**Hand-over note: full-frame mirrorless camera body**

The customer sells lenses and has no body of its own. It wants a mirrorless camera body for keen amateurs and working photographers, with an eye-level finder and a tilting rear screen. Volume is 200,000 a year. The works cost should stay under 480 dollars.

**Given, because it exists already**
- Sensor module 44 x 33 x 4 mm, picture 36 x 24 mm.
- Lens mount: 55 mm throat, 16 mm from flange to sensor within 0.1 mm. The lens has four lugs, one wider than the rest, and locks after a 45 degree turn on a 2 mm pin, 31 mm from the axis.
- Battery pack 20.5 x 39 x 56 mm, 7.0 V, with a keying groove at its contact end.
- Tripod thread 1/4-20 to ISO 1222, for a screw reaching 5.5 mm in. Accessory shoe to ISO 518.

**What users need**
- It must fit a bag pocket of 160 x 115 x 95 mm, screen folded, strap lugs and eyecup included, without lens or strap rings.
- No more than 800 g with battery.
- The heaviest lens is 600 g, with its weight 50 mm in front of the flange. It must not sag.
- Either strap point takes a 100 N pull.
- Exposures down to 1/8000 s, even across the picture.
- Hand shake is corrected with any lens: the correction must reach 1 mm at the sensor, sideways and up and down.
- The finder adjusts to the eye from -3 to +1 dioptre, and the setting stays.
- The screen can face 80 degrees up and 40 degrees down, and stays where it is put.
- The exposure mode must not change by itself in a bag. Complaints about this came up twice.

The camera is used outdoors, in sun and dust and with sweaty hands. Processes and suppliers are open.

The designer's answer:

## What the lens and the strap ask

The heaviest lens puts 0.6 x 9.81 x 50 = 294 N mm on the mount. The path from flange to sensor has to stay stiff under this, and true to 0.1 mm. A strap point sees 100 N. Everything else is hand force, so room and cost decide most of the layout.

Positions below are x right from the lens axis, y forward from the sensor, and z up from the base.

## Finding room in 160 x 115 x 95 mm

| Choice | Taken | Alternative, and why it loses |
|---|---|---|
| Battery | upright in the grip | Flat under the shutter: the lens axis rises 12 mm and the camera reaches about 113 of 115 mm before the pack has walls round it |
| Finder | in a hump over the lens | In the left corner above the screen: the deck rises from 79 to at least 83 mm, and the mode dial loses its place |
| Screen | arm with two pivots | One pivot at the upper edge: the body blocks the second direction |
| Stabiliser | two crossed layers of balls | One layer of free balls: 2.3 mm thinner and able to correct roll, but it needs a third drive |
| Covers | cast aluminium | Polycarbonate: about 30 times less stiff between flange and sensor. Magnesium: a third lighter, but dearer to cast and protect, and 800 g doesn't need it |

From flange to the face of the folded screen the stack is 45.5 mm deep: mount, shutter, sensor stage, main board, rear cover, screen.

## Holding the lens to 0.1 mm

A 2 mm brass ring and a 0.6 mm spring ring are clamped on a milled seat of the front cover by four M2 screws. Four leaves of the spring push the lens lugs back, and so draw the lens on. I estimate 22 N, still to be tested. About the edge of the 55 mm throat that resists 22 x 27.5 = 605 N mm, twice the lens's moment. If a heavier lens overcomes it, the lugs meet the flattened leaves after 2.8 - 2 - 0.6 = 0.2 mm.

Casting tolerances add up between flange and sensor. Shims under the sensor stage, 0.05 to 0.4 mm thick and chosen for each post, take them out.

## A 0.5 mm slit

A one-piece curtain would need 26 mm of parking room below an opening whose edge is 26 mm above the base, so it would reach the ground. Each curtain is therefore three overlapping blades, 11 mm wide, on two parallel arms. The arms swing 82 degrees and carry the leading blade 2 x 21 x sin 41° = 27.6 mm, past the 26 mm opening. The blades are 0.06 mm aluminium, for low inertia.

With an estimated 6 ms to cross the picture, 1/8000 s is a slit of 24/6 x 0.125 = 0.5 mm. The actuator's pin has 0.06 mm of play in its slot at 4.5 mm radius. At the blade, on 21 mm, this becomes 0.28 mm. No spring takes it up, which keeps the drive simple but leaves even exposure to be shown. Halfway, where driving turns to braking, the pin changes flanks; unless both curtains make this jump alike, the slit can be off by up to 0.28/0.5 = 56%. Before release, each drive arm therefore needs a small spring that presses on the pin and keeps it on one flank even under braking; its force and its room in the shutter have to be worked out. The model doesn't have these springs yet.

## Moving the sensor

The sensor sits on a steel carrier. One layer of three 2.5 mm balls lets it move up and down, the next lets it move sideways, and the crossed tracks block rotation. Coils on the carrier work over fixed magnets, which also pull the carrier onto its balls. Rubber on four posts stops it after 1.25 mm. A latching pin parks it when the camera is off.

## Settings that stay

- **Mode dial:** a tooth on its centre button stands in one of eight notches of the top cover. The button must go down more than 1.2 of its 1.6 mm before the dial turns. A stiff detent alone could still be dragged round in a bag.
- **Finder:** an eccentric moves an 18 mm lens by about 2 mm, or 1000 x 2/18² = 6 dioptres. The knob must be pulled out 1.2 mm to turn; let in, its star wheel locks on a tooth.
- **Screen:** each pivot has two 60 N mm friction hinges. Screen and case, about 42 g, put 0.41 x 21.6 = 9 N mm on the upper pivot and, with the arm out at 45 degrees, 0.41 x (21.6 + 31.8) = 22 N mm on the lower; each holds 120 N mm. With the screen level, a finger moves its far edge down at (120 - 9)/50.6 = 2.2 N, or up at (120 + 22)/82.4 = 1.7 N.

## Battery, straps and tripod

A rib in the well and a groove in the pack allow one way in. A sprung catch holds the pack when its door is open.

The strap lugs are steel, each held by an M2 screw from inside and a peg against turning. With the load 3.7 mm out and a flange of 3.7 mm radius, the worst pull is 100 N at 45 degrees, up and out: it puts 70.7 x (1 + 3.7/3.7) = 141 N on the screw, or 68 MPa; even a class 4.8 screw yields only above 320 MPa. The tripod socket has a 12 mm flange above its ledge, so a tripod screw can't pull it out.

## Materials and processes at 200,000 a year

Tools for casting, moulding and stamping spread over this volume, so machining is kept to seats, holes, threads, ball tracks and the lens ring.

| Pieces | Material | Process, and what it asks |
|---|---|---|
| Front, top and rear covers; hinge arm and blocks | aluminium A380 | die casting, drilling, paint; draft, even walls near 1.6 mm on the covers |
| Lens ring | brass C360 | turned from tube, milled, chromed; round corners in the gaps |
| Carrier, stage frame, yoke | stainless 420 | blanked, hardened; flanks of the ball tracks ground |
| Shutter arms and plates; mount spring | stainless 301 | blanked from hard strip; the arms' eyes shaved |
| Shutter blades | aluminium 7075-T6 | blanked from foil, anodised |
| Base, battery well, doors, screen case, finder housing, cap | PC | moulded; draft, slides under the cap's lugs |
| Dials, keys, collars | ABS | moulded; gates clear of sliding faces |
| Latches, ring guards | acetal | moulded; slides and snaps without grease |
| Skins, eyecup, port flap | EPDM | compression moulded |
| Strap lugs | stainless 304 | metal injection moulded, tapped, polished, chromed |
| Tripod socket | stainless 304 | cold headed, tapped |
| Shoe | steel DC01 | stamped, nickel plated |
| Lock button | zinc | die cast, painted |
| Boards | FR4 | etched and reflowed |

## Bought parts

Sensor, displays, lenses, processor, battery, switches, encoders, shutter actuators, coils, magnets, balls, friction hinges, parking solenoid and screws are bought. The pieces round them take their sizes.

## Order of assembly

1. Tripod socket, lens contacts, spring and lens ring go on the front cover.
2. The top cover is built up with lugs, shoe, finder, board and dials, then screwed on from inside.
3. Lens release, shutter and shimmed sensor stage go in from behind.
4. The base follows, with battery door, catch and well, then the main board, card door and port flap.
5. The rear cover, with its keys and boards, closes the body.
6. Screen, skins, eyecup, strap rings and cap come last.

## Check against the brief

- **Size:** met. 144.2 over the lugs, 100.7 over the shoe cover, 85.1 mm from eyecup to front dial.
- **Mass:** 705 g estimated; to be weighed.
- **Flange distance:** set by shims; to be measured on each camera.
- **Throat and picture:** met; 55 mm, and a 38 x 26 mm shutter opening.
- **600 g lens:** to be tested; the margin rests on the estimated 22 N.
- **Strap, 100 N:** the lug's screw is safe; wire ring and cover to be tested.
- **1/8000 s, even:** not met as drawn, and the main risk, because of the 0.28 mm of play in a 0.5 mm slit; to be measured across the picture before release, once the drive arms have their springs.
- **Shake correction:** reach met; 1.25 mm each way. Beyond about 1 mm the picture's edge passes behind the edge of the shutter opening, so dark borders there are to be tested. Roll isn't corrected.
- **Finder:** met; -4 to +2 dioptres, locked.
- **Screen:** met; 90 degrees up, 45 down, held by friction.
- **Mode lock:** eight locked positions, but not shown for a bag: the button stands 1.6 mm above the dial, and under 5 N on it frees the dial. It has to be sunk, or get a rim that keeps the bag's wall off.
- **Tripod and shoe:** met; thread 7 mm deep, shoe slot 18.7 x 2.1 mm.
- **Battery:** fits by its sizes, but to be tested with the largest packs: the well leaves 0.65 mm round the pack at its mouth and, because of its draft, only 0.1 mm at its closed end.
- **Sun, dust and sweat:** not shown. Cover joints, battery door, dials and keys need seals, which the model doesn't have yet, and then a test; the heat of sensor and battery in the sun has to be worked out.
- **Cost:** not costed; to be worked out against the 480 dollars before tools are ordered. Aluminium rather than magnesium, stamped stage plates and two drives instead of three serve it.

Weak spots still open: only the card door has seals, two short strips, and only the ports a rubber plug, so this is no camera for rain. The cap holds by friction alone; its groove is 1.3 mm deep and the lock pin stands out only 1.1 mm, so the pin never catches. The groove should shrink to a hole that the pin springs into when the cap is locked. The battery's ejector spring has a seat only as long as its closed coil, and relies on the pocket round it; the seat must be longer. Several PC mouldings keep sharp inside corners, and some tools have steep shut-offs; the toolmaker must judge both. There is one card slot, and no radio, microphone or video socket; the customer must be asked whether that will do.

design.py (build123d, millimetres) builds the pieces and their assembly, and ends with product, the parts list, where each made piece names the folder of its shop programs. Its other words: bodies: what moves as one, the first standing still; joins: how the copies of a body hold; joints: a tree, each at 0 in the pose drawn; stops: copies that meet at the end of a range; loops: pins that close a linkage; followers: pushed along until they touch; springs: their two ends; cables: drawn only; order: each copy with the way it comes from, and how far; show: about six seconds of the product at work; along: threaded on before the wire is fixed; pushed: stays until it is moved on; limbs: a latch, tab or flap that bends as part of its piece; yearly: how many are made in a year; spec: the ratings, loads, sizes and flows of such a product; turn: leaves its place by turning. Part 1 of 4:

FILE: design.py
"""Full-frame mirrorless camera body.

The sizes are in the camera's own frame: x to the right of the lens axis, y forward from the
sensor, z up from the base."""
import math
from functools import cache

from build123d import *



# Body
LEFT, RIGHT, FRONT, BACK = -49, 85.5, 12.5, -26
JOINT = -16.5  # front and top covers meet the rear cover
FOOT, SEAM, DECK = 3.2, 68, 79  # tops of bottom cover, front cover and deck
WALL, SKIN, DRAFT = 1.6, 1, 1
SPIGOT = (3.2, 0.8)  # round two screws of each joint; it places one cover on the other
CORNER_R = 9
SKIN_TOP = 60.4
GRIP_ROOT, GRIP_NOSE, GRIP_SHOULDER = 46.2, (49, 44.6, 14), (33, 17)
# Set-back of side, nose and shoulder at even steps up the skin: heel, belly, and the hollow for the middle finger under the dial
GRIP_WAIST = [(5.9, 1.4, -0.8), (5.9, -0.2, -1.6), (5.8, 1.6, -0.4), (4.6, 3.8, 1.4), (0, 0, 0)]
GRIP_DOME = [(SEAM, 0), (70.9, 0.5), (73.5, 1.8), (75.4, 3.7), (76.4, 6)]  # height, inset
GRIP_ROOF = [(66.9, 1.6), (70.3, 2), (72.5, 3), (74, 4.6), (74.8, 6.4)]
DECK_STEP = [(80.7, 8.2, 8), (52, 8.5, 2), (47, FRONT, 2)]
DECK_EDGE = [(SEAM, 0), (70.5, 0.1), (78.4, 2.3), (DECK, 2.9)]
DECK_ROOF = [(SEAM - 1, WALL), (70.3, 1.7), (DECK - WALL, 3.7)]
HUMP_BACK, HUMP_HALF = -29.8, 23.6
HUMP_FOOT = [(23.1, -36), (23.4, -18), (22.4, FRONT - 0.15)]  # right half of its plan, from back to front
CHEEK, CHEEK_Z, CHEEK_LEAN = [(20.5, -45), (10.3, 20)], 97.8, 20.5  # the flat sides: right edge at a height, and lean
# Arches between roof, brow, name facet, apron and the flare to the mount: y and z of the crown, set-back and drop of the ends
HUMP_ARCHES = [(-36, 98.7, 0, 2.3), (-4, 98.7, 2.2, 2.3), (-0.1, 96, 0.6, 0.8), (7.3, 84, 0, 0.3), (10.2, 83, 0, 5.5), (12.6, 76.6, 0, 8.2)]
HUMP_ROOF = [(-40, SEAM - 1), (7.9, SEAM - 1), (7.4, 80.6), (-1.4, 94.6), (-5, 96.3), (-40, 96.3)]  # y and z
KEY_SLOPE, KEY_EDGE, KEY_ROW = 30, (-20, 76.5), 6.4  # sloping key face: lean, upper edge, keys below it
RECESS_Y, RECESS_X, RECESS_Z = -19.8, 41, 62.6  # room for the screen
# Sections of the thumb rest at even steps: left end, right side, and y of its flat, its tip and its right corner
THUMB = [(68, 85.8, -26.9, -27.1, -26.7), (65.4, 85.8, -26.9, -27.6, -26.5), (64.2, 85.8, -26.9, -28.5, -26.3), (64.4, 85.8, -26.9, -28.6, -26), (69, 85.3, -22.3, -22.5, -22.2)]
THUMB_Z, THUMB_TIP, THUMB_SEAM = (40, 73.6), 82, (66.3, 66.7)

# Lens mount: 55 throat, 16 from flange to sensor
AXIS, FLANGE, THROAT = 39, 16, 55
RING_D, RING_T, RING_SINK, LUG_BORE = 68, 2, 4.6, 52
CONE_R, CONE_TOP_R, CONE_Y, BOSS_R = 38.5, 35.8, 15.3, 35
INDEX_D, MOUNT_INDEX, MODE_INDEX, POWER_INDEX = 1.8, (37.1, 227), (-20.6, 84.5), (71, 18.7)  # radius and angle; x and z; x and y
MOUNT_BACK, MOUNT_BORE, MOUNT_SCREW_R = 8.4, 55.8, 31
LUGS, CAP_TURN, LUG_R, LUG_GAP = 4, 45, 27.2, 2.8
LUG_SPANS = (36, 26, 26, 26)  # the long lug lets a lens in at one angle only
CAP_LUGS, CAP_LOCKED = [360 / LUGS * k for k in range(LUGS)], (360 / LUGS - CAP_TURN) / 2
RING_GAPS = [(angle + CAP_LOCKED + CAP_TURN - (span + 1) / 2, span + 1) for angle, span in zip(CAP_LUGS, LUG_SPANS)]  # start and span
LEAF_T, LEAF_AT, LEAF_X, LEAF_Y, LEAF_ROOT, LEAF_BEND, LEAF_R = 0.6, 31, (26, 27.4), (-5, 2.5), (4.5, 6.5), 4, 2.5
MOUNT_SEAT = FLANGE - RING_T - LEAF_T
CAP_D, CAP_H, CAP_RIBS, CAP_NECK = 71, 7.2, 72, 25.6
LOCK_X, LOCK_STROKE, LOCK_SEAT, CONTACT_SLOT, CONTACT_W = -31, 1.6, 3.3, (8, 1.6), 26.6
LENS_KEY_X, LENS_KEY, LENS_KEY_Y = -42, (6.4, 14), 17
FN_X, FN_PITCH, FN_KEY, FN_Y, FN_BOSS = 40.2, 16, (5.8, 11), 16.2, 13.8

# Shutter. Three blades a curtain and one actuator each
# An actuator is driven for half its swing and braked for the rest; its curtain crosses the frame in about 6 ms.
# The pin of its lever runs in a slot of the drive arm, and the lever ends its swing on rubber.
GATE = (38, 26)
PIVOT_X, IDLE_W, DRIVE_W, SWING = 39, -3, -9, 41
BLADE_RADII, BLADE_W, BLADE_TIP, BLADE_T = (21, 14, 7), (-24.5, -13.5), -20.5, 0.06
ARM_W, ARM_T, ARM_H, TAIL = 3, 0.2, 0.3, (5.8, 2.2)
PIVOT_D, RIVET_D, ARM_PLAY = 1.5, 1.2, 0.03
CRANK_R, CRANK_PIN, LEVER, LEVER_ROOM, BUFFER = 4.5, 1, (5.4, 1.6), 1.4, (3, 1.6, 1.2)
BLADE_H = (0.6, 0.9, 1.2)
SHUTTER_FLOOR, CURTAIN_ROOM, MIDDLE_T, SHUTTER_LID = 1, 1.5, 0.1, 0.4
SHUTTER_ROOM = 2 * CURTAIN_ROOM + MIDDLE_T
SHUTTER_BACK = MOUNT_BACK - SHUTTER_FLOOR - SHUTTER_ROOM - SHUTTER_LID
SHUTTER_HALF = [(-27.5, -18, 0.6), (-32, -18, 1.5), (-32, -26, 2), (37.2, -26, 1.5), (37.2, -16.6, 1), (49.4, -16.6, 2)]
SHUTTER_WELL = [(-26.3, -24.8, 0.4), (36, -24.8, 0.4), (36, -16.4, 1), (38.3, -13.9, 1), (45, -13.9, 1)]
SHUTTER_SCREWS = [(-29.2, -20.8), (-29.2, 20.8), (47.2, DRIVE_W), (47.2, -DRIVE_W)]
ACTUATOR_D, ACTUATOR_L, EAR_T, PEG_X = 12, 10, 0.8, -4.6

# Sensor stage. It shifts both ways but doesn't roll
# The magnets draw the steel carrier onto its balls with about 27 N, well inside both triangles.
SENSOR, CARRIER, PLATE_T, CARRIER_Y = (44, 33), (50.5, 42), 1, -2.5
SHIFT, BALL_D, TRACK_W, FLANK = 1.25, 2.5, 1.5, 0.35
SHIM = 0.2  # chosen for each post, to set the sensor 16 behind the flange and square to it
BALL_GAP = BALL_D * math.sqrt(2) - TRACK_W - 2 * FLANK
STAGE_Y = CARRIER_Y - PLATE_T - BALL_GAP
YOKE_Y, YOKE_T = STAGE_Y - PLATE_T - BALL_GAP, 1.2
X_BALLS, Z_BALLS = [(-17, 17.5), (17, 17.5), (-2.5, -17.5)], [(-22.5, 15), (22.5, 15), (2.5, -17.5)]
COILS = [(-10, 6, 0), (10, 6, 0), (-5.5, -6, 90), (5.5, -6, 90)]  # two in series for each axis
STAGE_POSTS, STAGE_POST_H, STAGE_BUFFER_D = [(x, w) for x in (-29.5, 29.5) for w in (-19.5, 19.5)], 5, 6
PARK_AT, PARK_CASE, PARK_NOSE, PARK_PIN, PARK_STROKE = (15, -7), (8, 5), 4, 2, 1.1
YOKE_POSTS, YOKE_POST_H = [(-36, -17), (-36, 17), (47.6, -20), (47.6, 20)], 6

# Boards
BOARD_T, KEY_BOARD_T = 1, 1.6
MAIN_Y = YOKE_Y - YOKE_T - YOKE_POST_H - BOARD_T  # faces that carry the parts
TOP_Z, KEY_BOARD_DEPTH, PAD_Y = 69.5, 5.3, -20.3
TOP_BOARD_SCREWS = [(-24.3, -10.5), (23.6, -8), (56, -10), (54.5, 11.5), (52.2, 24.6), (76.3, 29.3)]  # the last two flank the release
KEY_BOARD_SCREWS = [(-25.3, 0.6), (46.7, -1.7)]
PAD_BOARD_SCREWS = [(46.8, 25), (70, 22), (66, 49)]
MAIN_EDGES, MAIN_Z, USB_Z, JACK_Z, CARD_Z = (-46.4, 81.8), (12, 62.4), 31, 44, 36
CARD_END, CARD_NOTCH = RIGHT - WALL - 0.8, (77.8, 26)  # end of the latched SD card, 32 x 24 x 2.1; the board is cut back to the mouth of its socket
PROCESSOR, PROCESSOR_SIZE = (20, 38), (14, 14, 1.6)
MAIN_PLUGS = {"keys": (-20, 56.6), "lens": (-8, 56.6), "top": (4.5, 56.6), "finder": (PROCESSOR[0], 56.6), "function": (35, 57.6), "battery": (57, 57.6), "pad": (69, 56.6),
              "screen": (1, PROCESSOR[1]), "stage": (-22, 17.8), "park": (-9, 16.6), "sensor": (PROCESSOR[0], 17.8), "shutter": (39, 16.6)}
TOP_PLUGS = {"main": (MAIN_PLUGS["top"][0], -9.8), "status": (40, -9.8), "speaker": (57, -1.5), "lamp": (-21, 0), "monitor": (-14.5, 0), "shoe": (-8, 0)}
KEY_PLUG, PAD_PLUG = (27.8, 2), (69.5, 56.8)

# Controls
KEY_STACK, KEY_FLANGE, KEY_STROKE, SWITCH_H = 3.1, 0.8, 0.3, 1.7
HUB_GRIP = 0.08  # command dials and collars are pressed on a flat or a key
KNOB_PLAY = 0.1  # the dioptre knob is pulled in use, so it is bonded on its flat with epoxy
CUSHION, CUSHION_ROOM = (1.8, 0.8), 0.55  # foam between key and switch takes up their tolerances
SMALL_KEY, LARGE_KEY, REAR_KEY, DISPLAY_KEY, RELEASE = (5.8, 4.8), (6.6, 4.8), (6.6, 3.4), (6, 2.7), (9.4, 3)
GATE_FLAT = 0.15
RECORD_AT, ISO_AT, EV_AT = (55.1, 19.4), (64.2, 13.7), (78.2, 21.8)
PLAY_X, DELETE_X, DISPLAY_X, FOCUS_X = -40.8, -31, 35.7, 57.4
PAD_KEYS = [(49, 47), (50, 12.5), (61, 12.5), (54, 20.6), (63.5, 20.6)]
STICK_AT, PAD_AT, PAD_D = (57.4, 57), (57.4, 35), 17
MODE_AT, MODE_D, MODE_Z, MODE_STEPS = (-33.9, -3), 22.8, (79.6, 88), 8
LOCK_Z, LOCK_PRESS, LOCK_TOOTH, DRUM_R = 81, 1.6, 2, 8
REAR_DIAL_AT, REAR_DIAL_D, REAR_DIAL_Z, SHELF_Z = (72.6, -11.6), 20.4, (74.6, 81), 74.2
FRONT_DIAL_AT, FRONT_DIAL_D, FRONT_DIAL_Z = (63, 30.6), 21, (62.4, 67.4)
POWER_AT, POWER_D, POWER_Z, POWER_LEVER, POWER_TURN = (64.6, 29.2), 18.8, 75.3, 130, 35
RELEASE_SEAT, RELEASE_STROKE = 76.2, 0.6
SELECTOR_D, SELECTOR_H, SELECTOR_LEVER, SELECTOR_TURN, DISPLAY_SEAT = 11, 3.2, -20, 30, 0.8
STATUS_AT, STATUS, GLASS_T = (38.3, -4.3), (24.2, 19), 0.8
SPEAKER_AT, SPEAKER_PITCH = (58.6, -1.9), 1.8
LAMP_AT, LAMP_TILT = (-39.8, 11.1, 75), 16

# Finder and shoe (ISO 518: slot 18.7 x 2.1, 12.6 between the rails)
FINDER_Z, FINDER_TUBE, FINDER_L, EYEPIECE_BACK, EYECUP_BACK, EYECUP_R = 82.5, (26, 19), 27.6, -35.5, -44, 3.5
EYEPIECE = [(-22, 68.2, 5), (22, 68.2, 5), (22, 87, 8), (18.4, 96.4, 4), (-18.4, 96.4, 4), (-22, 87, 8)]
FINDER_SCREWS = [(-17, 89.6), (17, 89.6)]
RAILS, RAIL_DEPTH, RAIL_T, CUP_FRAME_T = (27, 18), 1, 1.2, 1.2  # the eyecup slides down two grooves beside the eyepiece
MONITOR_AT, MONITOR_TILT, MONITOR_WALL = (-19.8, -20.6, 89.5), 20, 2.6
KNOB_AT, KNOB_SEAT, KNOB_D, KNOB_L = (-21.1, 83.4), 22.3, 8.4, 3.6
KNOB_WALL, KNOB_PULL, STAR_D, STAR_DEPTH, STAR_T, STAR_TEETH = 19.6, 1.2, 6.4, 0.9, 0.9, 11  # pulled out, the knob turns; let in, its star wheel locks it
ECCENTRIC = 1.1  # it sets the lens 14.7 to 16.7 from the display: -4 to +2 dioptres
SHOE_SLOT, SHOE_GAP, SHOE_T, SHOE_R, SHOE_Y, SHOE_Z = (18.7, 2.1), 12.6, 1, 0.5, (-24.8, -8.4), 96.4
SHOE_SCREWS, SHOE_FLOOR, SHOE_CONTACT_D = [(x, y) for x in (-4.5, 4.5) for y in (-5.2, 5.2)], 3, 6

# Screen
SCREEN_X, SCREEN, SCREEN_Z, SCREEN_T, SCREEN_EDGE = -2.5, (85, 58), 4, 5.1, 0.5
HINGE_Y, HINGE_R, HINGE_W, HINGE_L, HINGE_T, HINGE_BAR, HINGE_PLAY = -22.1, 2.3, 30, 45, 2.4, 3.8, 0.2
HINGE_WINDOW, HINGE_HEEL, TILT_DOWN, TILT_UP = (14, 34), 4, 45, 90
TORQUE_CASE, TORQUE_SHAFT, SCREEN_SLOT = (3, 8), (1.6, 5), 8
BLOCK_FOOT, BLOCK_TAPS = (6.2, 2.4), [(-2, 4.2), (2, 4.2)]
HINGE_Z = SCREEN_Z + HINGE_R + (RECESS_Y - HINGE_Y) * math.sqrt(2)
SCREEN_FRONT = HINGE_Y - HINGE_R
FLEX_Z, LOOP_Z, LOOP_R = 30, 17.5, 2  # the screen's cable leaves the body and hangs in a loop, which pays out as the screen tilts

# Strap lugs and rings
LUG_Z, LEFT_LUG, RIGHT_LUG, LUG_WALL, EYE_OUT = 73.5, (-48.6, -5), (82, 2.2), 3, 3.7
LUG_SHANK, LUG_PEG, LUG_PEG_Y = 3.3, (1.2, 1), -2.8
WIRE, RING_SIDE, RING_BEND, RING_RISE = 1.1, 16, 2.2, 0.4
GUARD_T, CLIP_L, CLIP_HOOK = 1.1, 6.4, 0.75
RING_POSES = [(-138, 178, 26), (-3, 3, -30)]

# Doors, battery and base
BATTERY, BATTERY_AT, BATTERY_Z, BATTERY_R = (20.5, 39, 56), (67.6, 10), 4.5, (3, 8)
BATTERY_KEY, EJECTOR_H, SPIGOT_GRIP = (1.2, 1.6, 12), 6, 0.18
WELL_T, WELL_TOP, WELL_PLAY, WELL_DRAFT, WELL_PEG = 1, 61.9, 0.65, 0.55, (77.4, 19)
BATTERY_DOOR, CARD_DOOR, DOOR_HINGE_Y = (22.8, 44.2), (28, 20), -13.6
DOOR_R, KNUCKLE, DOOR_GAP = 4.5, 1.5, 0.2
DOOR_PIN, PIN_OUT, DOOR_HEEL, DOOR_LEDGE = (1.5, 12), 2, 3.5, WALL - KNUCKLE
DOOR_OPEN = math.degrees(2 * math.atan2(DOOR_HEEL, KNUCKLE))
# A sprung slider latches the battery door, and another catches the battery; the card door slides back to free its tongue.
LATCH_W, LATCH_T, LATCH_HOLD, LATCH_STROKE, LATCH_L, LATCH_KNOB = 7, 1.4, 1.3, 1.7, 15, (5, 4)
CATCH_Y, CATCH_L, CATCH_EARS, LATCH_ROOM = 4.5, 9, (8.6, 3), LATCH_STROKE + 0.6
LATCH_WALL, WELD_GROOVE, WELD_RIDGE = 1.15, 0.5, 0.3
TONGUE, SEAL, SEAL_ROOM = (12, 1.1), (1, 12, 0.8), 0.65
DOOR_WIRE, DOOR_COIL_R, DOOR_TURNS, DOOR_PITCH, DOOR_LEG, DOOR_NOTCH, DOOR_PRELOAD = 0.2, 1.05, 10, 0.25, 5, 3.4, 160
PORT_Y, PORT_Z, PORT_TAB = -7.5, (24, 51), (3, 8)
TRIPOD_Y, SOCKET_D, SOCKET_GRIP, SOCKET_FLANGE, SOCKET_H, LEDGE_Z = -2, 9.5, 0.04, 12, 12, (3.6, 8.4)
BASE_SCREWS = [(-44.3, TRIPOD_Y), (-9.3, TRIPOD_Y), (9.3, TRIPOD_Y), (44, TRIPOD_Y)]
GRIP_SCREWS, WELL_SCREWS = [(62, 34.2), (81.9, -4.5)], [(60.4, -19.8), (74.8, -19.8)]
REAR_SCREWS = [(-44.3, 12.2), (-44.3, 59.5), (81.9, 8.7), (81.9, 59.5)]
TOP_SCREWS, TOP_LEDGE = [(-39.6, -11.5), (40.5, 7.2), (76.5, 12)], (66, SEAM)
PITCH = {1.6: 0.35, 2: 0.4}

CUT, KEEP = Mode.SUBTRACT, Mode.INTERSECT
X, Y, Z = Vector(1, 0, 0), Vector(0, 1, 0), Vector(0, 0, 1)
ALL = (-200, 200)


# ---------------------------------------------------------------- places

def sin(degrees):
    return math.sin(math.radians(degrees))


def cos(degrees):
    return math.cos(math.radians(degrees))


def tan(degrees):
    return math.tan(math.radians(degrees))


def polar(r, angle):
    return r * cos(angle), r * sin(angle)


def aim(origin, z_dir, x_dir=None):
    """A place whose z points along z_dir."""
    return Plane(origin=origin, x_dir=x_dir or (Y if abs(z_dir.X) > 0.9 else X), z_dir=z_dir).location


def way(place, direction=Z):
    return (place * Pos(direction)).position - place.position


def aft(y, x=0, w=0):
    """A place w above the lens axis that looks to the rear."""
    return aim((x, y, AXIS + w), -Y)


def fore(y, x=0, w=0):
    return aim((x, y, AXIS + w), Y)


def side(x, y):
    """Where the drafted side wall that starts at x stands at y."""
    return x - math.copysign(tan(DRAFT), x) * (y - JOINT)


MOUNT = fore(FLANGE)
KEY_FACE = aim((0, KEY_EDGE[0] - KEY_ROW * sin(KEY_SLOPE), KEY_EDGE[1] - KEY_ROW * cos(KEY_SLOPE)), Vector(0, -cos(KEY_SLOPE), sin(KEY_SLOPE)))
KEY_WALL = KEY_BOARD_DEPTH - KEY_STACK
SHOE = Pos(0, sum(SHOE_Y) / 2, SHOE_Z)
FINDER = aim((0, HUMP_BACK, FINDER_Z), -Y)
MONITOR = aim(MONITOR_AT, Vector(-cos(MONITOR_TILT), 0, sin(MONITOR_TILT)))
LAMP = aim(LAMP_AT, Vector(0, cos(LAMP_TILT), sin(LAMP_TILT)))
LUG_PLACES = [aim((*at, LUG_Z), Vector(sign * cos(DRAFT), 0, sin(DRAFT)), Y * sign) for at, sign in ((LEFT_LUG, -1), (RIGHT_LUG, 1))]
BATTERY_HINGE = Pos(BATTERY_AT[0], DOOR_HINGE_Y, KNUCKLE)
LATCH = BATTERY_HINGE * Pos(0, BATTERY_DOOR[1] + LATCH_HOLD - LATCH_L, DOOR_LEDGE)
CATCH = Pos(BATTERY_AT[0] - BATTERY[0] / 2 + LATCH_HOLD - CATCH_L, CATCH_Y, WALL) * Rot(0, 0, -90)
CARD_HINGE = aim((RIGHT - KNUCKLE, JOINT, CARD_Z), Vector(-cos(DRAFT), -sin(DRAFT), 0), Z)
CURTAINS = [aft(MOUNT_BACK - SHUTTER_FLOOR), fore(SHUTTER_BACK + SHUTTER_LID)]
FN_PLACES = [fore(MOUNT_BACK + KEY_STACK, FN_X, w * FN_PITCH / 2) for w in (1, -1)]
TORQUE_PLACES = [aim((SCREEN_X + sign * (HINGE_W / 2 + HINGE_PLAY), HINGE_Y, HINGE_Z + z), X * sign) for z in (0, HINGE_L) for sign in (-1, 1)]
LOWER_PIVOT, UPPER_PIVOT = (at * Pos(0, 0, TORQUE_CASE[1] / 2) for at in TORQUE_PLACES[1::2])
BLOCK_PLACES = [aim((SCREEN_X + sign * (HINGE_W / 2 + HINGE_PLAY + TORQUE_CASE[1] / 2), RECESS_Y, HINGE_Z), -Y) for sign in (-1, 1)]
BLOCK_SCREWS = [at * aim((x, y, -WALL), -Z) for at in BLOCK_PLACES for x, y in BLOCK_TAPS]
MOUNT_SCREWS = [polar(MOUNT_SCREW_R, 45 + 90 * k) for k in range(4)]

KEYS = {  # name: copy, seat of its flange, height of the seat over the switch's foot
    "record": ("Small key-1", Pos(*RECORD_AT, TOP_Z + KEY_STACK), KEY_STACK),
    "compensation": ("Small key-2", Pos(*EV_AT, TOP_Z + KEY_STACK), KEY_STACK),
    "sensitivity": ("Large key-1", Pos(*ISO_AT, TOP_Z + KEY_STACK), KEY_STACK),
    "focus": ("Large key-2", KEY_FACE * Pos(FOCUS_X, -1, -KEY_WALL), KEY_STACK),
    "play": ("Rear key-1", KEY_FACE * Pos(PLAY_X, 0, -KEY_WALL), KEY_STACK),
    "delete": ("Rear key-2", KEY_FACE * Pos(DELETE_X, 0, -KEY_WALL), KEY_STACK),
    "display": ("Display key-1", KEY_FACE * Pos(DISPLAY_X, 0, DISPLAY_SEAT), KEY_BOARD_DEPTH + DISPLAY_SEAT),
    "monitor": ("Rear key-3", MONITOR * Pos(0, 0, -MONITOR_WALL), KEY_STACK),
    **{f"function {k + 1}": (f"Function key-{k + 1}", at, KEY_STACK) for k, at in enumerate(FN_PLACES)},
    **{f"menu {k + 1}": (f"Rear key-{k + 4}", aim((x, PAD_Y - KEY_STACK, z), -Y), KEY_STACK) for k, (x, z) in enumerate(PAD_KEYS)},
}

REST = Vector(0, SCREEN_FRONT - SCREEN_T, SCREEN_Z - SCREEN_T * tan(DRAFT) + SCREEN_EDGE)
TO_EYECUP = Vector(0, EYECUP_BACK + EYECUP_R, EYEPIECE[0][1] + 0.5 + EYECUP_R) - REST
LEAN = math.degrees(math.atan2(-TO_EYECUP.Y, TO_EYECUP.Z) + math.asin(EYECUP_R / TO_EYECUP.length))
POSE = Pos(0, 45, 0) * Rot(90 - LEAN, 0, 0) * Pos(-REST)


# ---------------------------------------------------------------- features

def outline(corners, inset=0):
    """A face from corners (x, y, radius) that run anticlockwise, moved in by inset."""
    points, bends = [Vector(*c[:2]) for c in corners], []
    for k, (point, corner) in enumerate(zip(points, corners)):
        a, b = (point - points[k - 1]).normalized(), (points[(k + 1) % len(points)] - point).normalized()
        half = math.atan2(a.cross(b).Z, a.dot(b)) / 2
        inward, sign = Z.cross(a + b).normalized(), math.copysign(1, half)
        point = point + inward * (inset / math.cos(half))
        r = max(corner[2] - sign * inset, 0.4) if corner[2:] else 0
        reach = r * abs(math.tan(half))
        bends.append((point - a * reach, point + inward * (sign * r * (1 / math.cos(half) - 1)), point + b * reach, r))
    edges = []
    for k, (start, middle, end, r) in enumerate(bends):
        edges.append(Edge.make_line(bends[k - 1][2], start))
        if r:
            edges.append(Edge.make_three_point_arc(start, middle, end))
    return Face(Wire(edges))


def oblong(w, h, r=0, x=0, y=0):
    return [(x + i * w / 2, y + j * h / 2, r)[: 3 if r else 2] for i, j in ((-1, -1), (1, -1), (1, 1), (-1, 1))]


def mirrored(lower_half):
    return lower_half + [(c[0], -c[1], *c[2:]) for c in reversed(lower_half)]


def star(d, depth, teeth):
    return [polar(d / 2 - depth * (k % 2), 180 * k / teeth) for k in range(2 * teeth)]


def lofted(levels, at=Pos(), ruled=True):
    """A solid through levels (height, corners, inset)."""
    return at * Solid.make_loft([(Pos(0, 0, h) * outline(corners, inset)).outer_wire() for h, corners, inset in levels], ruled)


def prism(corners, low, high, at=Pos(), inset=0):
    return at * Solid.extrude(Pos(0, 0, low) * outline(corners, inset), Z * (high - low))


def tapered(corners, start, end, at=Pos(), draft=DRAFT):
    """A prism that narrows from start to end."""
    return lofted([(start, corners, 0), (end, corners, abs(end - start) * tan(draft))], at)


def block(xs, ys, zs, at=Pos()):
    (x0, x1), (y0, y1), (z0, z1) = sorted(xs), sorted(ys), sorted(zs)
    return at * Pos(x0, y0, z0) * Solid.make_box(x1 - x0, y1 - y0, z1 - z0)


def turned(profile, at=Pos(), angles=(0, 360)):
    """The profile (radius, height) revolved about z."""
    face = Face(Wire.make_polygon([(r, 0, z) for r, z in profile]))
    return at * Rot(0, 0, angles[0]) * Solid.revolve(face, angles[1] - angles[0], Axis.Z)


def post(d, start, end, at=Pos(), draft=0):
    """A round post, d across at start, that widens toward end."""
    return turned([(0, start), (d / 2, start), (d / 2 + abs(end - start) * tan(draft), end), (0, end)], at)


def flatted(d, low, high, draft=0):
    """A D shaft; with draft it narrows toward high."""
    return post(d - 2 * (high - low) * tan(draft), high, low, draft=draft) - block((0, d), ALL, ALL, Pos(0.375 * d, 0, low) * Rot(0, -draft, 0))


def rib(xs, zs, tip, true_at=None):
    """A drafted rib that runs back from the front wall to tip; it has its sizes at true_at."""
    section, true_at = oblong(xs[1] - xs[0], zs[1] - zs[0], 0.8, sum(xs) / 2, sum(zs) / 2), tip if true_at is None else true_at
    return lofted([(-y, section, (true_at - y) * tan(0.6)) for y in (tip, 45)], Plane.XZ.location)


def hole(at, d, depth, **more):
    """A drilled hole that goes in against the z of its place."""
    return dict(at=tuple(at.position), along=tuple(-way(at)), d=d, depth=depth, **more)


def tapped(at, size, grip):
    """A thread for a screw that goes grip deep."""
    pitch = PITCH[size]
    return hole(at, size - pitch, grip + 3.2 * pitch, tap=size, tap_depth=grip + 1.5 * pitch)


def drill(holes):
    cuts = []
    for h in holes:
        r, mouth = h.get("ream", h["d"]) / 2, h.get("countersink", 0) / 2
        wall = [(mouth + 0.6, -0.6), (r, mouth - r)] if mouth else [(r, -0.3)]
        if "tap" in h:
            wall = [(h["tap"] / 2, -0.3), (h["tap"] / 2, h["tap_depth"]), (r, h["tap_depth"])]
        cuts.append(turned([(0, wall[0][1]), *wall, (r, h["depth"]), (0, h["depth"] + 0.6 * r)], aim(h["at"], Vector(h["along"]))))
    add(cuts, mode=CUT)


def punch(d, places):
    """Round holes in the sketch."""
    with Locations(*places):
        Circle(d / 2, mode=CUT)


# ---------------------------------------------------------------- covers

def body_plan():
    return [(side(LEFT, -30), -30), (side(RIGHT, -30), -30), (side(RIGHT, FRONT), FRONT), (side(LEFT, FRONT), FRONT, CORNER_R)]


def grip_plan(inward=0, nose=0, shoulder=0):
    (x, y, r), front = GRIP_NOSE, GRIP_SHOULDER[0] - shoulder
    slope = (x - GRIP_ROOT) / (y - FRONT)
    return [(GRIP_ROOT + inward - slope * (FRONT + 30), -30), (side(RIGHT, -30), -30), (side(RIGHT, front), front, GRIP_SHOULDER[1]), (x + inward - slope * nose, y - nose, r)]


def grip(inset):
    """The grip, which narrows under the front dial to take the fingers."""
    step = (SKIN_TOP - FOOT) / (len(GRIP_WAIST) - 1)
    return lofted([(FOOT + k * step, grip_plan(*backs), inset) for k, backs in enumerate(GRIP_WAIST)], ruled=False)


def door_plan(door, grow=0):
    half, end = door[0] / 2 + grow, door[1] + grow
    return [(-half, 0), (half, 0), (half, end, DOOR_R + grow), (-half, end, DOOR_R + grow)]


def door_recess(door, depth, slide=0):
    """The recess for a door, with the bearings of its pins and the ramp that it opens against."""
    half, reach, bore = door[0] / 2 + DOOR_GAP, KNUCKLE + DOOR_GAP, DOOR_PIN[0] + 0.2
    ramp = [(-DOOR_HEEL, -3), (-1, -3), (-1, (1 - DOOR_HEEL) * tan(DOOR_OPEN) - KNUCKLE), (-DOOR_HEEL, -KNUCKLE)]
    with BuildPart() as recess:
        add(lofted([(-3, door_plan(door, DOOR_GAP), -0.12), (depth, door_plan(door, DOOR_GAP), 0)]))
        add(block((-half, half), (-reach - slide, reach), (-3, reach)))
        add(prism(ramp, -half, half, Pos(0, -slide) * Plane.YZ.location))
        add(prism(oblong(bore + slide, bore, 0.7, -slide / 2), -half - PIN_OUT, half + PIN_OUT, Plane.YZ.location))
    return recess.part


def tongue_room():
    return block((-TONGUE[0] / 2 - 0.3, TONGUE[0] / 2 + 0.3), (CARD_DOOR[1] - 3, CARD_DOOR[1] + LATCH_HOLD), (DOOR_LEDGE, 3), CARD_HINGE)


@cache
def card_window():
    """The card door lies on two seals; behind the hinge is a groove for the leg of its spring."""
    half = CARD_DOOR[0] / 2
    with BuildPart() as window:
        add(door_recess(CARD_DOOR, DOOR_LEDGE + SEAL_ROOM, LATCH_STROKE))
        add(prism(door_plan(CARD_DOOR, -SEAL[0] - 0.3), 0, 3) & block(ALL, (0.1, 99), ALL))
        add(block((-half - DOOR_GAP, DOOR_NOTCH - half), (-DOOR_LEG - LATCH_STROKE - 0.5, 0), (DOOR_LEDGE, KNUCKLE + DOOR_GAP)))
    return CARD_HINGE * window.part + tongue_room()


def index_dot(at):
    """A raised mark that a lens or a switch is set by."""
    r = INDEX_D / 2
    return turned([(0, -2), (r + 0.05, -2), (r, -0.3), (r - 0.4, 0), (0, 0)], at)


def card_jamb():
    half = CARD_DOOR[0] / 2 + 3.5
    return prism([(-half, -1), (half, -1), (half + 0.8, 46), (-half - 0.8, 46)], -0.5, FOOT - KNUCKLE, CARD_HINGE)


def oval(size):
    return oblong(*size, size[0] / 2 - 0.3)


def lens_key_hole():
    return lofted([(MOUNT_BACK - 1, oval(LENS_KEY), -0.25), (FLANGE, oval(LENS_KEY), -0.1)], fore(0, LENS_KEY_X))


@cache
def front_room():
    """The hollow of the front cover, with the openings that run out to its back."""
    with BuildPart() as room:
        add(prism(body_plan(), FOOT - 1, SEAM + 1, inset=WALL))
        add([part & block(ALL, (5, 50), ALL) for part in (grip(SKIN + WALL), prism(grip_plan(), SKIN_TOP, SEAM + 1, inset=SKIN + WALL))])
        add(card_jamb(), mode=CUT)
        add(card_window())
        add(block((LEFT - 1, LEFT + 3), (JOINT - 1, PORT_Y), PORT_Z))
        add(post(FRONT_DIAL_D + 0.8, FRONT_DIAL_Z[0] - 0.4, SEAM + 1, Pos(*FRONT_DIAL_AT)))
        add(block((-9.8, 9.8), (0, 11), (FRONT_DIAL_Z[0] - 0.4, SEAM + 1), Pos(*FRONT_DIAL_AT)))
        for at in FN_PLACES:
            add(lofted([(-2, oval(FN_KEY), -1.3), (0, oval(FN_KEY), -1.2)], at))
    return room.part


@cache
def front_casting():
    with BuildPart() as hollow:
        add(front_room())
        for x, z in REAR_SCREWS:  # ribs for the rear and bottom screws
            add(rib(sorted((x - math.copysign(2, x), x + math.copysign(6, x))), (LEDGE_Z[0] if z < AXIS and x < 0 else z - 2.2, z + 2.2), JOINT - 1, TRIPOD_Y), mode=CUT)
        for (x, y), xs in zip(TOP_SCREWS, ((LEFT, -37.2), (37.5, 43.5), (74.4, RIGHT))):  # ledges for the top screws
            add(rib(xs, (TOP_LEDGE[0], SEAM + 1.5), y - 3, y), mode=CUT)
        add(rib((-12, 12), LEDGE_Z, TRIPOD_Y - 7.5, TRIPOD_Y), mode=CUT)  # tripod ledge
        add(rib((BASE_SCREWS[3][0] - 2.4, BASE_SCREWS[3][0] + 3), LEDGE_Z, TRIPOD_Y - 3, TRIPOD_Y), mode=CUT)
        for (x, y), xs in zip(GRIP_SCREWS, ((57.4, 64.4), (80, RIGHT + 1))):  # ledges for the screws under the grip
            add(rib(xs, (FOOT - 1.5, LEDGE_Z[1]), y - 2.4, y), mode=CUT)
        for x, w in YOKE_POSTS:
            add(post(4.4, YOKE_Y + SHIM, 40, fore(0, x, w), DRAFT), mode=CUT)
        for x, w in SHUTTER_SCREWS[2:]:
            add(post(4.4, MOUNT_BACK, 40, fore(0, x, w), DRAFT), mode=CUT)
        for x, w in SHUTTER_SCREWS[:2]:
            add(post(4.4, MOUNT_BACK, FRONT, fore(0, x, w), 2), mode=CUT)
        add(tapered(oblong(20, 20.3, 0, LEFT + 9), FRONT, MOUNT_BACK, fore(0), 2), mode=CUT)
    with BuildPart() as cover:
        add(prism(body_plan(), FOOT, SEAM))
        add(grip(SKIN) & block(ALL, (5, 50), ALL))
        add(prism(grip_plan(), SKIN_TOP, SEAM) & block(ALL, (FRONT, 50), ALL))
        add(block(ALL, (JOINT, -50), ALL), mode=CUT)
        add(lofted([(y, oblong(12, 21, 5, LENS_KEY_X - 0.2), inset) for y, inset in ((5, 0), (11.5, 0.2), (13.8, 1.4))], fore(0)))
        add(lofted([(y, oblong(23, 32, 4, FN_X + 5.6), inset) for y, inset in ((FRONT - 1, 0), (FN_BOSS, 0.3))], fore(0)))
        add(hollow.part, mode=CUT)
        add(turned([(0, MOUNT_BACK), (BOSS_R - 0.2, MOUNT_BACK), (BOSS_R, FRONT), (CONE_R, FRONT), (CONE_R, FRONT + 0.5), (CONE_TOP_R, CONE_Y), (0, CONE_Y)], fore(0)))
        add(index_dot(fore(CONE_Y - 0.3) * Pos(*polar(*MOUNT_INDEX))))
        add(post(MOUNT_BORE, MOUNT_BACK + WALL, FLANGE, fore(0), 2), mode=CUT)
        add(post(RING_D + 0.2, MOUNT_SEAT, FLANGE, fore(0)), mode=CUT)
        add(tapered(oblong(GATE[0] + 3.2, GATE[1] + 3.2, 2), WALL + 0.2, -0.2, fore(MOUNT_BACK), 3), mode=CUT)
        add(prism(oblong(*CONTACT_SLOT, 0.7), -0.2, WALL + 0.2, fore(MOUNT_BACK, 0, CONTACT_W)), mode=CUT)  # way of the lens's flat cable
        for x, z in REAR_SCREWS[::3]:
            add(post(SPIGOT[0], SPIGOT[1], -1, aim((x, JOINT, z), -Y)))
        for at in TOP_SCREWS[::2]:
            add(post(SPIGOT[0], SPIGOT[1], -1, Pos(*at, SEAM)))
        stop = CAP_LOCKED - LUG_SPANS[0] / 2
        for angle in CAP_LUGS[:2]:  # stops for the long bayonet lug
            add(turned([(26, MOUNT_BACK + 1), (29, MOUNT_BACK + 1), (29, MOUNT_SEAT - 0.4), (26.15, MOUNT_SEAT - 0.4)], fore(0) * Rot(0, 0, angle), (-stop, stop)))
        add(lens_key_hole(), mode=CUT)
        for at in FN_PLACES:
            add(lofted([(-1, oval(FN_KEY), -0.12), (5, oval(FN_KEY), -0.24)], at), mode=CUT)
    return cover.part


MOUNT_HOLES = [tapped(fore(MOUNT_SEAT) * Pos(x, y), 2, MOUNT_SEAT - MOUNT_BACK + 0.3) for x, y in MOUNT_SCREWS]
LOCK_HOLE = hole(fore(MOUNT_SEAT, LOCK_X), 2.1, 6)
FRONT_HOLES = [
    *[tapped(aft(MOUNT_BACK, x, w), 1.6, 3.8 if x < 0 else 3) for x, w in SHUTTER_SCREWS],
    *[tapped(aft(YOKE_Y + SHIM, x, w), 2, 3.8) for x, w in YOKE_POSTS],
    *[tapped(aim((x, JOINT - spigot, z), -Y), 2, 4.7 + spigot) for (x, z), spigot in zip(REAR_SCREWS, (SPIGOT[1], 0, 0, SPIGOT[1]))],
    *[tapped(aim((x, y, LEDGE_Z[0]), -Z), 2, 4 if x < -12 else 5) for x, y in BASE_SCREWS],
    *[tapped(aim((x, y, FOOT), -Z), 1.6, 5.5) for x, y in GRIP_SCREWS],
    *[hole(Pos(x, y, SEAM + spigot), 2.2, 2.3 + spigot) for (x, y), spigot in zip(TOP_SCREWS, (SPIGOT[1], 0, SPIGOT[1]))],
    hole(Pos(*WELL_PEG, TOP_LEDGE[1]), 2.1, 2.4),
    hole(Pos(*TOP_BOARD_SCREWS[-1], TOP_LEDGE[1]), 3.6, 2.5),
    hole(aim((0, TRIPOD_Y, LEDGE_Z[0]), -Z), SOCKET_D - 0.2, 5.8, ream=SOCKET_D),
]


def make_front_cover():
    with BuildPart() as cover:
        add(front_casting())
        drill([*MOUNT_HOLES, LOCK_HOLE, *FRONT_HOLES])
    return cover.part


def make_grip_skin():
    with BuildPart() as skin:
        add(grip(0) & block(ALL, (FRONT, 50), ALL))
        add(grip(SKIN), mode=CUT)
        add(block((40, 60), (0, FN_BOSS), (AXIS - 16, AXIS + 16)), mode=CUT)
    return skin.part


def deck_plan():
    return [body_plan()[0], (DECK_STEP[0][0], -30), *DECK_STEP, body_plan()[3]]


def both_sides(right_half):
    return right_half + [(-x, y) for x, y in reversed(right_half)]


def cheeks(wall=0):
    return lofted([(z, both_sides(CHEEK), wall / cos(CHEEK_LEAN) + (z - CHEEK_Z) * tan(CHEEK_LEAN)) for z in (SEAM - 1, 100)])


def hump_foot(wall=0):
    return lofted([(z, both_sides(HUMP_FOOT), wall + (z - SEAM) * tan(1.5)) for z in (SEAM - wall, 100)])


def arch(y, z, back, drop, half=24):
    left, right = ((x, y - back, z - drop) for x in (-half, half))
    legs = Wire.make_polygon([right, (half, y - back, SEAM - 1), (-half, y - back, SEAM - 1), left], close=False)
    return Wire([Edge.make_three_point_arc(left, (0, y, z), right), *legs.edges()])


def hump():
    """Its facets run from arch to arch between two flat cheeks; a skirt blends these into the deck."""
    with BuildPart() as body:
        add(cheeks())
        add(lofted([(z, both_sides([(23.3, -45), (23.3, -17), (21.2, 25)]), z - DECK + 0.3) for z in (SEAM - 0.5, DECK + 5)]))
        add(hump_foot(), mode=KEEP)
        add(Solid.make_loft([arch(*sizes) for sizes in HUMP_ARCHES], True), mode=KEEP)
        add(block(ALL, (HUMP_BACK, -50), ALL), mode=CUT)
    return body.part


def lug_pad(at, inner, outer, r=4.1):
    """A pad with a round top, seen along a strap lug."""
    return prism([(-r - 0.2, -3.7), (r + 0.2, -3.7), (r, r, r - 0.2), (-r, r, r - 0.2)], inner, outer, at)

@cache
def top_room():
    with BuildPart() as room:
        add(lofted([(z, deck_plan(), inset) for z, inset in DECK_ROOF]))
        add(lofted([(z, grip_plan(), inset) for z, inset in GRIP_ROOF], ruled=False))
        add(block(ALL, (JOINT, -50), ALL), mode=CUT)
        add(prism(HUMP_ROOF, *ALL, Plane.YZ.location) & hump_foot(WALL + 0.1) & cheeks(WALL + 0.1))
        add(post(2 * DRUM_R - 2.8, LOCK_Z, SEAM, Pos(*MODE_AT), 2))
        add(post(2 * BOSS_R + 0.4, MOUNT_BACK - 0.3, FLANGE, fore(0)) & block(ALL, ALL, (SEAM - 1, DECK)))
        add(post(REAR_DIAL_D + 4, SHELF_Z - WALL, DECK, Pos(*REAR_DIAL_AT), 3), mode=CUT)
        add(post(POWER_D + 3, POWER_Z - WALL, DECK, Pos(*POWER_AT), 3), mode=CUT)
        add(tapered(oblong(44, 36, 0, 0, SHOE_Y[1] - 15.2), 100, SHOE_Z - SHOE_FLOOR, draft=3), mode=CUT)
        add(tapered(oblong(STATUS[0] + 2.2, STATUS[1] + 2.2, 2, *STATUS_AT), DECK, DECK - GLASS_T - 1.3, draft=3), mode=CUT)
        for at in LUG_PLACES:
            add(lug_pad(at, -LUG_WALL, 6), mode=CUT)
            add(lug_pad(at, -LUG_WALL - 4, -LUG_WALL, 2.8))
    return room.part


def knob_recess():
    """It is open at the top; the tooth at its foot stands in the star wheel of the dioptre knob."""
    r, depth = STAR_D / 2, STAR_DEPTH
    section = [(-r - 0.3, -r - 0.2, 2), (-0.55, -r - 0.2), (0, depth - r - 0.2), (0.55, -r - 0.2), (r + 0.3, -r - 0.2, 2), (r + 0.6, 9), (-r - 0.6, 9)]
    return prism(section, 0, 3, aim((KNOB_SEAT, *KNOB_AT), Vector(cos(0.6), 0, sin(0.6))))


@cache
def top_casting():
    top_keys = [(RECORD_AT, SMALL_KEY[0]), (EV_AT, SMALL_KEY[0]), (ISO_AT, LARGE_KEY[0])]
    with BuildPart() as hollow:
        add(top_room())
        for at, d in top_keys:
            add(post(d + 2.6, TOP_Z + KEY_STACK, DECK, Pos(*at), 2), mode=CUT)
        for at in TOP_BOARD_SCREWS:
            add(post(4, TOP_Z, DECK + 1, Pos(*at), 2), mode=CUT)
        for x, z in FINDER_SCREWS:
            add(tapered(oblong(14, 14, 0, x + math.copysign(4.8, x), HUMP_BACK - 2.2), 100, z - 2.3), mode=CUT)
        add(tapered(oblong(10, 9.4, 0, KNOB_WALL + 5 - (100 - KNOB_AT[1]) * tan(0.6), KNOB_AT[0]), 100, KNOB_AT[1] - 4.4, draft=0.6), mode=CUT)
        add(tapered(oblong(20, 10, 0, *MONITOR_AT[:2]), 100, MONITOR_AT[2] - 5.4) & block(ALL, ALL, (-MONITOR_WALL, 9), MONITOR), mode=CUT)
    with BuildPart() as cover:
        add(lofted([(z, deck_plan(), inset) for z, inset in DECK_EDGE]))
        add(lofted([(z, grip_plan(), inset) for z, inset in GRIP_DOME], ruled=False))
        add(block(ALL, (JOINT, -50), ALL), mode=CUT)
        add(hump())
        add(tapered(oblong(24.4, 20.2, 1.2, 0, SHOE_Y[1] - 7.8), 96.5, 99.3, draft=8))
        add(post(2 * DRUM_R, LOCK_Z + 1.3, DECK - 1, Pos(*MODE_AT), 3))
        index = Pos(MODE_INDEX[0], MODE_AT[1], MODE_INDEX[1])  # round boss of the mode dial's index, tied to the cheek by a web
        add(turned([(0, -6), (1.7, -6), (1.45, -0.4), (1.1, 0), (0, 0)], index))
        add(tapered(oblong(2.6, 2, 0, 1.3), -5, -0.9, index, 3))
        add(index_dot(index * Pos(0, 0, 0.4)))
        add(index_dot(Pos(*POWER_INDEX, GRIP_DOME[-1][0] + 0.3)))
        add(turned([(0, SEAM), (POWER_D / 2 + 1.1, SEAM), (POWER_D / 2 + 1, 72), (POWER_D / 2 + 0.2, POWER_Z), (0, POWER_Z)], Pos(*POWER_AT)))
        add(post(SMALL_KEY[0] + 2.1, 77, 74, Pos(*RECORD_AT), 20))
        add(knob_recess(), mode=CUT)
        for at in LUG_PLACES:
            add(lug_pad(at, -LUG_WALL - 2.5, 0))
            add(prism([(-3.8, -3.9), (3.8, -3.9), (4.1, 9), (-4.1, 9)], 0, 9, at), mode=CUT)
        add(post(REAR_DIAL_D + 0.6, SHELF_Z, DECK + 1, Pos(*REAR_DIAL_AT), 2), mode=CUT)
        add(block((REAR_DIAL_AT[0], 99), (REAR_DIAL_AT[1] + 5, -30), (SHELF_Z, 99)), mode=CUT)
        add(post(POWER_D + 0.5, POWER_Z, DECK, Pos(*POWER_AT), 10), mode=CUT)
        add(tapered(oblong(21.8, 32, 0, 0, SHOE_Y[1] - 15.4), 100, SHOE_Z, draft=2), mode=CUT)
        add(lofted([(DECK - GLASS_T, oblong(*STATUS, 1, *STATUS_AT), -0.12), (DECK + 1, oblong(*STATUS, 1, *STATUS_AT), -0.2)]), mode=CUT)
        add(hollow.part, mode=CUT)
        for at, top in zip(TOP_SCREWS, (78, 78, 75.5)):
            add(post(5, TOP_LEDGE[1], top, Pos(*at), 2))
        add(lofted([(75, oblong(*STATUS, 2, *STATUS_AT), 1.45), (DECK, oblong(*STATUS, 2, *STATUS_AT), 1.3)]), mode=CUT)
        for at, d in top_keys:
            add(post(d + 0.25, TOP_Z + KEY_STACK - 0.5, DECK, Pos(*at), DRAFT), mode=CUT)
        for at, d in top_keys[1:]:
            add(post(d + 0.8, 75.6, DECK, Pos(*at), 40), mode=CUT)
        add(post(13.5, TOP_Z, DECK, Pos(*POWER_AT), DRAFT), mode=CUT)
        add(post(7, TOP_Z, DECK, Pos(*REAR_DIAL_AT), DRAFT), mode=CUT)
        add(post(8.8, DECK, 90, Pos(*MODE_AT), DRAFT), mode=CUT)
        for k in range(MODE_STEPS):  # notches of the dial's lock
            add(tapered(oblong(4.3, LOCK_TOOTH + 0.3, 0, 4.1), LOCK_Z + 2, LOCK_Z - 1, Pos(*MODE_AT) * Rot(0, 0, 360 / MODE_STEPS * k)), mode=CUT)
        add(post(SHOE_CONTACT_D + 0.3, -SHOE_FLOOR - 1, 1, SHOE, DRAFT), mode=CUT)
    return cover.part


TOP_HOLES = [
    *[hole(Pos(*SPEAKER_AT, DECK) * Pos(*at), 1, 2) for at in [(0, 0)] + [polar(SPEAKER_PITCH, 60 * k) for k in range(6)]],
    hole(Pos(*SPEAKER_AT, DECK) * Pos(*polar(3.3, 172)), 0.8, 2),
    hole(LAMP * Pos(0, 0, 0.2), 4.5, 2.6),
    hole(MONITOR * Pos(0, 0, 0.6), 6.9, MONITOR_WALL + 0.8),
    hole(aim((KNOB_SEAT, *KNOB_AT), X), 3.7, 3.2),
    *[hole(at, LUG_SHANK + 0.1, LUG_WALL + 0.3) for at in LUG_PLACES],
    *[hole(at * Pos(0, LUG_PEG_Y), LUG_PEG[0] + 0.1, LUG_PEG[1] + 0.2) for at in LUG_PLACES],
    *[tapped(SHOE * Pos(x, y), 1.6, SHOE_FLOOR + 0.2) for x, y in SHOE_SCREWS],
    *[tapped(aim((x, HUMP_BACK, z), -Y), 1.6, 2.5) for x, z in FINDER_SCREWS],
    *[tapped(aim((x, y, TOP_Z), -Z), 1.6, 3) for x, y in TOP_BOARD_SCREWS],
    *[tapped(aim((x, y, SEAM), -Z), 2, 4) for x, y in TOP_SCREWS],
    *[hole(aim((x, y, SEAM), -Z), SPIGOT[0] + 0.1, SPIGOT[1] + 0.1) for x, y in TOP_SCREWS[::2]],
]


def make_top_cover():
    with BuildPart() as cover:
        add(top_casting())
        drill(TOP_HOLES)
    return cover.part


@cache
def rear_body(wall=0):
    (y, z), step = KEY_EDGE, REAR_DIAL_AT[0] - 9.3
    profile = [(BACK, -5), (2 * JOINT - y + 3, -5), (2 * JOINT - y + 3, 2 * DECK - z + 2.5), (y, z, 2), (BACK, z - (y - BACK) / tan(KEY_SLOPE), 2)]
    plan = [(LEFT - 3.3, 2 * JOINT - BACK), (LEFT + 3.5, BACK - 0.5, 2), (RIGHT - 0.3, BACK - 0.5, 3.4), (RIGHT + 0.3, 2 * JOINT - BACK)]
    face = [(LEFT - 1, -5), (RIGHT + 1, -5), (RIGHT + 1, 68.5), (RIGHT - 2, SHELF_Z, 1), (step, SHELF_Z), (step, 85), (LEFT + 4.2, 85), (LEFT - 1, 66.5)]
    with BuildPart() as body:
        add(prism(profile, *ALL, Plane.YZ.location, wall))
        add(prism(plan, *ALL, inset=wall), mode=KEEP)
        add(lofted([(depth, face, wall + (depth + JOINT) * tan(DRAFT)) for depth in (0, 50)], Plane.XZ.location), mode=KEEP)
        add(lofted([(depth, oblong(2 * HUMP_HALF - 0.8, 12, 0, 0, SEAM - 1), wall + inset) for depth, inset in ((-JOINT, 0), (-HUMP_BACK - wall, 0.4))], Plane.XZ.location))
        add(lofted([(depth, oblong(200, 200, 1, RECESS_X - 100, RECESS_Z - 100), -wall - inset) for depth, inset in ((-RECESS_Y - wall, 0), (32, 0.3))], Plane.XZ.location), mode=CUT)
    return body.part


@cache
def rear_room():
    with BuildPart() as room:
        add(rear_body(WALL))
        for xs in ((LEFT, -HUMP_HALF + 2), (HUMP_HALF - 2, RIGHT)):
            add(block(xs, ALL, (-KEY_WALL, 20), KEY_FACE), mode=CUT)
        add(tapered(oblong(8.8, CARD_DOOR[0] + 7.4, 0, RIGHT, CARD_Z), -BACK, -JOINT - 1, Plane.XZ.location), mode=CUT)
        add(card_window())
    return room.part


@cache
def rear_casting():
    with BuildPart() as hollow:
        add(rear_room())
        for x, z in REAR_SCREWS:
            add(tapered(oblong(9, 7, 2.5, x + math.copysign(1.2, x), z), -BACK, -JOINT - 1, Plane.XZ.location, 2), mode=CUT)
        for x, z in PAD_BOARD_SCREWS:
            add(post(4, -PAD_Y, -BACK, aim((x, 0, z), -Y), 2), mode=CUT)
        for x, z in PAD_KEYS:
            add(post(REAR_KEY[0] + 2.4, KEY_STACK - PAD_Y, -BACK, aim((x, 0, z), -Y), 2), mode=CUT)
        for x, _ in KEY_BOARD_SCREWS:
            add(tapered(oblong(3.7, 16, 0, x, 71.8), -BACK, -JOINT - 1, Plane.XZ.location) & block(ALL, ALL, (-KEY_BOARD_DEPTH, 5), KEY_FACE), mode=CUT)
    with BuildPart() as cover:
        add(rear_body())
        add(turned([(0, -1), (6.6, -1), (4, 2.2), (0, 2.2)], KEY_FACE * Pos(FOCUS_X, -1)))
        add(block(ALL, (-50, JOINT), (FOOT, 99)), mode=KEEP)
        add([block(THUMB_SEAM, ALL, (SHELF_Z - 0.3, 99)), block(THUMB_SEAM, (-1.6, 9), (-0.25, 9), KEY_FACE)], mode=CUT)  # seam beside the rear dial
        add(hollow.part, mode=CUT)
        add(block((-HUMP_HALF, HUMP_HALF), ALL, (SEAM, 99)), mode=CUT)
        for x, z in REAR_SCREWS:
            add(post(2.3, -JOINT, 30, aim((x, 0, z), -Y), DRAFT), mode=CUT)
        for x, z in REAR_SCREWS[2:]:
            add(post(4.4, -RECESS_Y, 30, aim((x, 0, z), -Y), 2), mode=CUT)
        for (x, z), d in [(STICK_AT, 7.6), (PAD_AT, PAD_D + 0.8)] + [(at, REAR_KEY[0] + 0.3) for at in PAD_KEYS]:
            add(post(d - 0.05, 22.5, 30, aim((x, 0, z), -Y), DRAFT), mode=CUT)
        add(tapered(oblong(HINGE_WINDOW[0], 3.2, 1), 0.5, -WALL - 0.5, aim((SCREEN_X, RECESS_Y, FLEX_Z), -Y), 3), mode=CUT)  # way of the screen's cable
    return cover.part


REAR_HOLES = [
    *[hole(KEY_FACE * Pos(x), 6.9, KEY_WALL + 0.3, countersink=8.2) for x in (PLAY_X, DELETE_X)],
    hole(KEY_FACE * Pos(FOCUS_X, -1, 2.2), 6.9, KEY_WALL + 2.5),
    hole(KEY_FACE * Pos(DISPLAY_X), 10, KEY_WALL + 0.3),
    *[hole(aim((x, JOINT, z), Y), SPIGOT[0] + 0.1, SPIGOT[1] + 0.2) for x, z in REAR_SCREWS[::3]],
    *[tapped(KEY_FACE * Pos(x, y, -KEY_BOARD_DEPTH) * Rot(180, 0, 0), 1.6, 3) for x, y in KEY_BOARD_SCREWS],
    *[tapped(aim((x, PAD_Y, z), Y), 1.6, 3) for x, z in PAD_BOARD_SCREWS],
    *[hole(at, 1.8, WALL + 0.3, countersink=3.1) for at in BLOCK_SCREWS],
]


def make_rear_cover():
    with BuildPart() as cover:
        add(rear_casting())
        drill(REAR_HOLES)
    return cover.part


def thumb_section(left, right, flat, tip, corner):
    return [(left - 0.6, JOINT), (left, flat, 1.2), (THUMB_TIP - 4.5, flat, 5), (THUMB_TIP, tip, 2), (right, corner, 1.4), (right + 0.15, JOINT)]


def thumb_front():
    """The skin's edge on the side of the body runs forward as it rises."""
    low, high = THUMB_Z
    return prism([(-24.4, low), (0, low), (0, high), (-19.4, high), (-23.9, SEAM, 3)], 60, RIGHT + 2, Plane.YZ.location)
